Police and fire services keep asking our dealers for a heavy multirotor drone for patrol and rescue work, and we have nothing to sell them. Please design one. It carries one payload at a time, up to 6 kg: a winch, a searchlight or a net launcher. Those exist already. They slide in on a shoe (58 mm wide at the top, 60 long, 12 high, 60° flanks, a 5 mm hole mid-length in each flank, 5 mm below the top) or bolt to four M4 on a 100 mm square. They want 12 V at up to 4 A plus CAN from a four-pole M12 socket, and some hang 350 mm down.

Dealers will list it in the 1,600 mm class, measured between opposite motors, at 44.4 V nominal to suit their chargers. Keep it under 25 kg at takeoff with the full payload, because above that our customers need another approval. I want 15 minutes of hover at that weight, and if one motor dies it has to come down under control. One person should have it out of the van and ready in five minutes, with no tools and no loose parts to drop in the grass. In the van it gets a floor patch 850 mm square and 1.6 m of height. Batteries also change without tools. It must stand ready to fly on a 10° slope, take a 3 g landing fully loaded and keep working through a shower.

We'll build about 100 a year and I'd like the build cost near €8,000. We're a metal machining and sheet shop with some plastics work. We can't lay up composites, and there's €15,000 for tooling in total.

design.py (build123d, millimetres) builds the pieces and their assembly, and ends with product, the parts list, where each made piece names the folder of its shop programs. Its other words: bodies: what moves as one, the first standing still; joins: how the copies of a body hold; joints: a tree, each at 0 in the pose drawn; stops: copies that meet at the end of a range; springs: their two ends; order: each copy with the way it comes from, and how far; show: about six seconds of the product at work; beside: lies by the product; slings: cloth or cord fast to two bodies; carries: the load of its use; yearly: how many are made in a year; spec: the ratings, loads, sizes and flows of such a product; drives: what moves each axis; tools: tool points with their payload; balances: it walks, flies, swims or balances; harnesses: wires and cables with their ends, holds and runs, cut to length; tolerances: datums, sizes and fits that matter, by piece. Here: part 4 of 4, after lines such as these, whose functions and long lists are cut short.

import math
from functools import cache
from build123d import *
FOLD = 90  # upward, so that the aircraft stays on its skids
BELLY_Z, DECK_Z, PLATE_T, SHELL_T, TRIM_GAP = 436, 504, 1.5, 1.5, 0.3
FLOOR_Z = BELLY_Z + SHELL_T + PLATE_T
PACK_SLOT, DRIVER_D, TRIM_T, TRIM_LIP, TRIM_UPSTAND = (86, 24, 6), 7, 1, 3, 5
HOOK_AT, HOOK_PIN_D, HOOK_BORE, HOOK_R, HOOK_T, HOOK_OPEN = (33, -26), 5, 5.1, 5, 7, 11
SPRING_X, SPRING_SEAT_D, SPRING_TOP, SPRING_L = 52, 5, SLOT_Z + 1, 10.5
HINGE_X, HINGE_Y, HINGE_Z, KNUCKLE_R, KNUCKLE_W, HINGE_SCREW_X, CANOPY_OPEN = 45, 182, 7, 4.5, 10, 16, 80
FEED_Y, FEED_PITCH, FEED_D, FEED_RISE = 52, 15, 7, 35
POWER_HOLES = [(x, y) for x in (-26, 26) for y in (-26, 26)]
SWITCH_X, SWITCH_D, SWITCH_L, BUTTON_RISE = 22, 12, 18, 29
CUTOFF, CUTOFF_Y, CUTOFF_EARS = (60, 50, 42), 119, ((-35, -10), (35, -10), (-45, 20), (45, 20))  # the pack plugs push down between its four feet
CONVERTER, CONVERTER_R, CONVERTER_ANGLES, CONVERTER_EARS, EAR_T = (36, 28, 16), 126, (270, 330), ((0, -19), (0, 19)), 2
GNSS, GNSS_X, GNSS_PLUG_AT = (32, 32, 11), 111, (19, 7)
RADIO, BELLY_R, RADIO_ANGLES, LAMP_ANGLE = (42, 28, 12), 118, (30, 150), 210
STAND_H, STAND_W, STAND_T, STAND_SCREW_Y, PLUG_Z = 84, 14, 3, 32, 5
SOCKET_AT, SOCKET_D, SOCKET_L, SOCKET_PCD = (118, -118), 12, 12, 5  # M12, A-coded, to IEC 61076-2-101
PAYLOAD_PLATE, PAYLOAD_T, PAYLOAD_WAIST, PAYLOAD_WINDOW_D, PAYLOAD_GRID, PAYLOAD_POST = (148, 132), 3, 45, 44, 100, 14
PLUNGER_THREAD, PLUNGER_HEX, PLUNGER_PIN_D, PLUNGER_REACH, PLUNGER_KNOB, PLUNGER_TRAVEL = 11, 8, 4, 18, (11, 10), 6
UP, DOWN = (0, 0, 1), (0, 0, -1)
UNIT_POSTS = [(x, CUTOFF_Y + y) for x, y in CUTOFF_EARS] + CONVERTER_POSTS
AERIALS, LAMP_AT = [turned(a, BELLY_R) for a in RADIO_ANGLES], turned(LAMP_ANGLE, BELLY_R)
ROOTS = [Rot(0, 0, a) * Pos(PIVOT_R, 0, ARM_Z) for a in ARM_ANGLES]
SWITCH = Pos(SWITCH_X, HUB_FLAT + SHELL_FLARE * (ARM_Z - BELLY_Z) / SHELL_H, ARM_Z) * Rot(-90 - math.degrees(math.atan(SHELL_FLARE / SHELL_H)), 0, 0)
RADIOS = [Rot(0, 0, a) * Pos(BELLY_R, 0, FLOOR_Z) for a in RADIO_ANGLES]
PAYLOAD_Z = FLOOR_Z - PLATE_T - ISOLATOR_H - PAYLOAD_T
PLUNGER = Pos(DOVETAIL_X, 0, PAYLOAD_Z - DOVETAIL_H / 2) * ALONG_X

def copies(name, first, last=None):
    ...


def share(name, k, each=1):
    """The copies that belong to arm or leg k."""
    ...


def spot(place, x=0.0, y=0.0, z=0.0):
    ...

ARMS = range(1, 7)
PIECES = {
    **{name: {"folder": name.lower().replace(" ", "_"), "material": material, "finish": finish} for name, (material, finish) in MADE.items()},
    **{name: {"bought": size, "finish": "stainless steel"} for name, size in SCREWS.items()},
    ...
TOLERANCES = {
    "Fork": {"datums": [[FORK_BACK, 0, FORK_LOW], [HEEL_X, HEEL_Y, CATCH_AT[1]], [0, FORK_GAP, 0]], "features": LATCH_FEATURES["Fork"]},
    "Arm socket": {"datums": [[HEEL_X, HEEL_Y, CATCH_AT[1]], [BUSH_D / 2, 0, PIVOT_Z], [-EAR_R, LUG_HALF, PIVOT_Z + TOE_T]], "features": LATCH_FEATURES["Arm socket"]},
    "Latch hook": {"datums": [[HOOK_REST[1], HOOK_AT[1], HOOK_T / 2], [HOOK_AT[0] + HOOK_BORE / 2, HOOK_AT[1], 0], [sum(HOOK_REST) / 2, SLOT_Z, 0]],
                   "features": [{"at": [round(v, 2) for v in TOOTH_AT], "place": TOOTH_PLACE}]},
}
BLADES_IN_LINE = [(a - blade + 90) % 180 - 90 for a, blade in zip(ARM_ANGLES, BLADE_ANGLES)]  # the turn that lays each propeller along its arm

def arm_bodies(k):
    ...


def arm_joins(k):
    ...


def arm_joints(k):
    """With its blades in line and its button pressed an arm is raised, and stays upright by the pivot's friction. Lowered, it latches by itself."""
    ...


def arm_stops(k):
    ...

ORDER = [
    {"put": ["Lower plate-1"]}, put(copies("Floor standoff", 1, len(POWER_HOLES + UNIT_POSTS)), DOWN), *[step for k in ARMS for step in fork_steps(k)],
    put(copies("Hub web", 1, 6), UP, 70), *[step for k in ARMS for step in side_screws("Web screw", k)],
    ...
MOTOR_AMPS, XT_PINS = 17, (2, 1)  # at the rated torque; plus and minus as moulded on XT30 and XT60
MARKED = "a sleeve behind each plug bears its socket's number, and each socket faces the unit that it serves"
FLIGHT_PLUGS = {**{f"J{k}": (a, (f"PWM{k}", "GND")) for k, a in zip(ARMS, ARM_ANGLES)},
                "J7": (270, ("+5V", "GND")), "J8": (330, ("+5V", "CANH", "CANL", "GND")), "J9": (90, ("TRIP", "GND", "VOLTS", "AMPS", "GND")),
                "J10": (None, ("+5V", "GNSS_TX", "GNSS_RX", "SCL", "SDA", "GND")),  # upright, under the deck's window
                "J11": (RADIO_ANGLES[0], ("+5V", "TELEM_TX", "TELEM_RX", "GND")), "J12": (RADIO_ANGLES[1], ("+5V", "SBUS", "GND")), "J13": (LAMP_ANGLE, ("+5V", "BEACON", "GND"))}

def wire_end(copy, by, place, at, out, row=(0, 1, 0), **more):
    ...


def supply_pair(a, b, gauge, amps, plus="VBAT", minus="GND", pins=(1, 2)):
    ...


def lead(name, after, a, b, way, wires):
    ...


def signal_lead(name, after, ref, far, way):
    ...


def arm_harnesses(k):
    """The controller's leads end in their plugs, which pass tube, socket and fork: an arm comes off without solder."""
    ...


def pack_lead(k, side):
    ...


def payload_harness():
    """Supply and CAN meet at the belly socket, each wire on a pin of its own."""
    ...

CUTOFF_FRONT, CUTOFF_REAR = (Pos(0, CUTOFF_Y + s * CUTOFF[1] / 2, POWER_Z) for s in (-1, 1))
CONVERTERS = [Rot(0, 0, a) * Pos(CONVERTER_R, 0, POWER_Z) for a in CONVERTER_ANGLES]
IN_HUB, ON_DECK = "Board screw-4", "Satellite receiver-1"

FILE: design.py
HARNESSES = [
    *[harness for k in ARMS for harness in arm_harnesses(k)], pack_lead(1, -1), pack_lead(2, 1),
    lead("Main feed", f"Unit screw-{len(UNIT_POSTS)}", {"board": "Power board-1", "ref": "J9", "out": UP},
         wire_end("Power cutoff-1", "lead", CUTOFF_FRONT, (0, 0, FEED_RISE), (0, -1, 0), (1, 0, 0), pitch=FEED_PITCH), [63], supply_pair("a", "b", 4, 6 * MOTOR_AMPS)),
    *[lead(f"{name} supply", IN_HUB, {"board": "Power board-1", "ref": ref, "keyed": MARKED},
           wire_end(f"{name} converter-1", "lead", at, (-CONVERTER[0] / 2, 0, 5), (-1, 0, 0), pitch=4), [32], supply_pair("a", "b", 20, 1.3, net, pins=XT_PINS))
      for name, ref, net, at in zip(("Avionics", "Payload"), ("J7", "J8"), ("VAUX1", "VAUX2"), CONVERTERS)],
    payload_harness(),
    lead("Arming", IN_HUB, wire_end("Arming switch-1", "lead", SWITCH, (0, 0, -SWITCH_L), DOWN, (1, 0, 0), pitch=2),
         wire_end("Power cutoff-1", "JST GH 2", CUTOFF_REAR, (SWITCH_X, 0, BUTTON_RISE), (0, 1, 0), (1, 0, 0)), [32],
         [["ARM", "a.1", "b.1", "AWG26 white silicone", 0.01], ["GND", "a.2", "b.2", "AWG26 black silicone", 0.01]]),
    signal_lead("Avionics 5 V", IN_HUB, "J7", wire_end("Avionics converter-1", "lead", CONVERTERS[0], (-10, 0, CONVERTER[2]), UP, pitch=2), [90]),
    signal_lead("Cutoff control", IN_HUB, "J9", wire_end("Power cutoff-1", "JST GH 5", CUTOFF_FRONT, (SWITCH_X, 0, CUTOFF[2] - 4), (0, -1, 0), (1, 0, 0)), [60]),
    {**signal_lead("Satellite", ON_DECK, "J10", wire_end("Satellite receiver-1", "JST GH 6", Pos(GNSS_X, 0, DECK_Z + STAND_H), (0, GNSS[1] / 2, PLUG_Z), (0, 1, 0), (1, 0, 0)),
                   [110, [70, 42, DECK_Z + TRIM_UPSTAND + 2.5], "deck", 115]),
     "holds": {"deck": {"by": "tape", "on": "Deck-1", "at": [102, 44, DECK_Z + 2.2], "along": [1, 0, 0]}}},
    *[signal_lead(name, IN_HUB, ref, wire_end(f"{name}-1", f"JST GH {len(FLIGHT_PLUGS[ref][1])}", at, (-RADIO[0] / 2, 0, PLUG_Z), (-1, 0, 0)), [70])
      for name, ref, at in zip(("Telemetry radio", "Control receiver"), ("J11", "J12"), RADIOS)],
    signal_lead("Status lamp", IN_HUB, "J13", wire_end("Status lamp-1", "lead", Pos(*LAMP_AT, FLOOR_Z - PLATE_T), (0, 0, SOCKET_L), UP, pitch=2), [95]),
]


def each_arm(joint, value):
    return {f"{joint} {k}": value for k in ARMS}


def spin(turns):
    return {f"rotor {k}": 360 * turns * (1 if k % 2 else -1) for k in ARMS}


product = {
    "name": "Industrial hexacopter, 1600 mm",
    "yearly": 100,
    "pieces": PIECES,
    "bodies": {"hub": ["Lower plate-1"], "canopy": ["Canopy-1", "Nose apron-1", "Tail apron-1", *copies("Catch magnet", 3, 4)], "plunger": ["Plunger pin-1"],
               **{name: body for k in ARMS for name, body in arm_bodies(k).items()}},
    # Every screw that goes into metal and has no lock nut is set with medium thread locker.
    "joins": [
        *[join for k in ARMS for join in arm_joins(k)],
        # Self-clinching nuts and standoffs: the sheet flows into an undercut behind a knurl
        *[[c, seat, "press"] for names, seat in ((copies("Floor standoff", 1, len(POWER_HOLES + UNIT_POSTS)), "Lower plate-1"), (copies("Deck nut", 1, 12) + copies("Tray standoff", 1, 4), "Deck-1"),
                                                (copies("Board standoff", 1, 4), "Damping plate-1"), (copies("Payload standoff", 1, 5), "Payload plate-1")) for c in names],
        *[[f"{a}-{k}", f"{b}-{k}", how] for k in (1, 2) for a, b, how in (("Leg", "Tee", "clamp"), ("Leg", "Tee", "glue"), ("Skid", "Tee", "glue"),
                                                                            ("Radome", "Side fairing", "glue"), ("Dome trim", "Radome", "glue"), ("Seam gutter", "Side fairing", "glue"))],
        *[[c, f"Skid-{k}", "glue"] for k in (1, 2) for c in share("Skid sleeve", k, 2) + share("Skid plug", k, 2)],
        *[[c, f"Side fairing-{k}", "glue"] for k in (1, 2) for c in share("Fairing bracket", k, 2)],
        *[[c, "Deck-1", "glue"] for c in (*copies("Canopy gasket", 1, 2), *copies("Catch magnet", 1, 2), "Window grommet-1", "Slot grommet-1")],
        *[[f"Deck screw-{n}", f"Deck nut-{n}", "glue"] for n in (11, 12)],  # thread locker under the stays' eyes
        # The radios sit on double-sided foam tape
        ["Satellite receiver-1", "Aerial stand-1", "glue"], ["Telemetry radio-1", "Lower plate-1", "glue"], ["Control receiver-1", "Lower plate-1", "glue"],
        # The straps are drawn tight round pack and tray and shut by hook and loop
        *[[c, pack, "tie"] for k in (1, 2) for c in share("Battery strap", k, 2) for pack in (f"Battery-{k}", "Battery tray-1")],
        *[[c, "Nose apron-1", "glue"] for c in ("Canopy-1", *copies("Catch magnet", 3, 4))], ["Tail apron-1", "Canopy-1", "glue"],
    ],
    "joints": [*[joint for k in ARMS for joint in arm_joints(k)],
               {"name": "canopy", "type": "hinge", "on": "hub", "moves": "canopy", "at": [0, HINGE_Y, DECK_Z + HINGE_Z], "axis": [-1, 0, 0], "range": [0, CANOPY_OPEN]},
               {"name": "payload lock", "type": "slide", "on": "hub", "moves": "plunger", "at": spot(PLUNGER), "axis": [1, 0, 0], "range": [0, PLUNGER_TRAVEL]}],
    "stops": [*[stop for k in ARMS for stop in arm_stops(k)],
              {"joint": "canopy", "at": 0, "between": ["Catch magnet-3", "Catch magnet-1"]}],
    "slings": [[stay, "hub", "canopy"] for stay in copies("Canopy stay", 1, 2)],
    "springs": [{"copy": f"Latch spring-{k}", "from": [f"arm {k}", spot(at, SPRING_X, 0, SPRING_TOP)], "to": [f"latch {k}", spot(at, SPRING_X, 0, SPRING_TOP - SPRING_L)]}
                for k, at in zip(ARMS, ROOTS)],
    "drives": [{"joint": f"rotor {k}", "by": [f"Stator core-{k}", f"Magnet ring-{k}"], "rated": 1.6, "peak": 3, "speed": 3800 * 6} for k in ARMS],
    "tools": [{"on": "Payload plate-1", "at": [0, 0, PAYLOAD_Z], "payload_kg": 6}],
    "balances": True,
    "carries": [{"on": ["Payload plate-1"], "newtons": 60}],
    "beside": ["Winch payload-1", "Searchlight payload-1", "Launcher payload-1"],
    "tolerances": TOLERANCES,
    "harnesses": HARNESSES,
    "order": ORDER,
    "show": [{"move": {**{f"rotor {k}": turn for k, turn in zip(ARMS, BLADES_IN_LINE)}, **each_arm("latch", HOOK_OPEN)}, "seconds": 0.4},
             {"move": each_arm("fold", FOLD), "seconds": 1}, {"move": each_arm("fold", 0), "seconds": 1},
             {"move": {"canopy": 70, **each_arm("latch", 0)}, "seconds": 0.5}, {"move": {"canopy": 0}, "seconds": 0.5},
             {"move": spin(0.8), "seconds": 0.8, "steady": True}, {"move": spin(6), "seconds": 2.4, "steady": True}],
    "spec": {"grams": 17000,
             "volts": 44.4, "mates": [["Payload plate-1", f"holes {PAYLOAD_GRID}"]],
             "loads": [{"on": "Motor base-1", "newtons": 85, "way": UP}]},
}
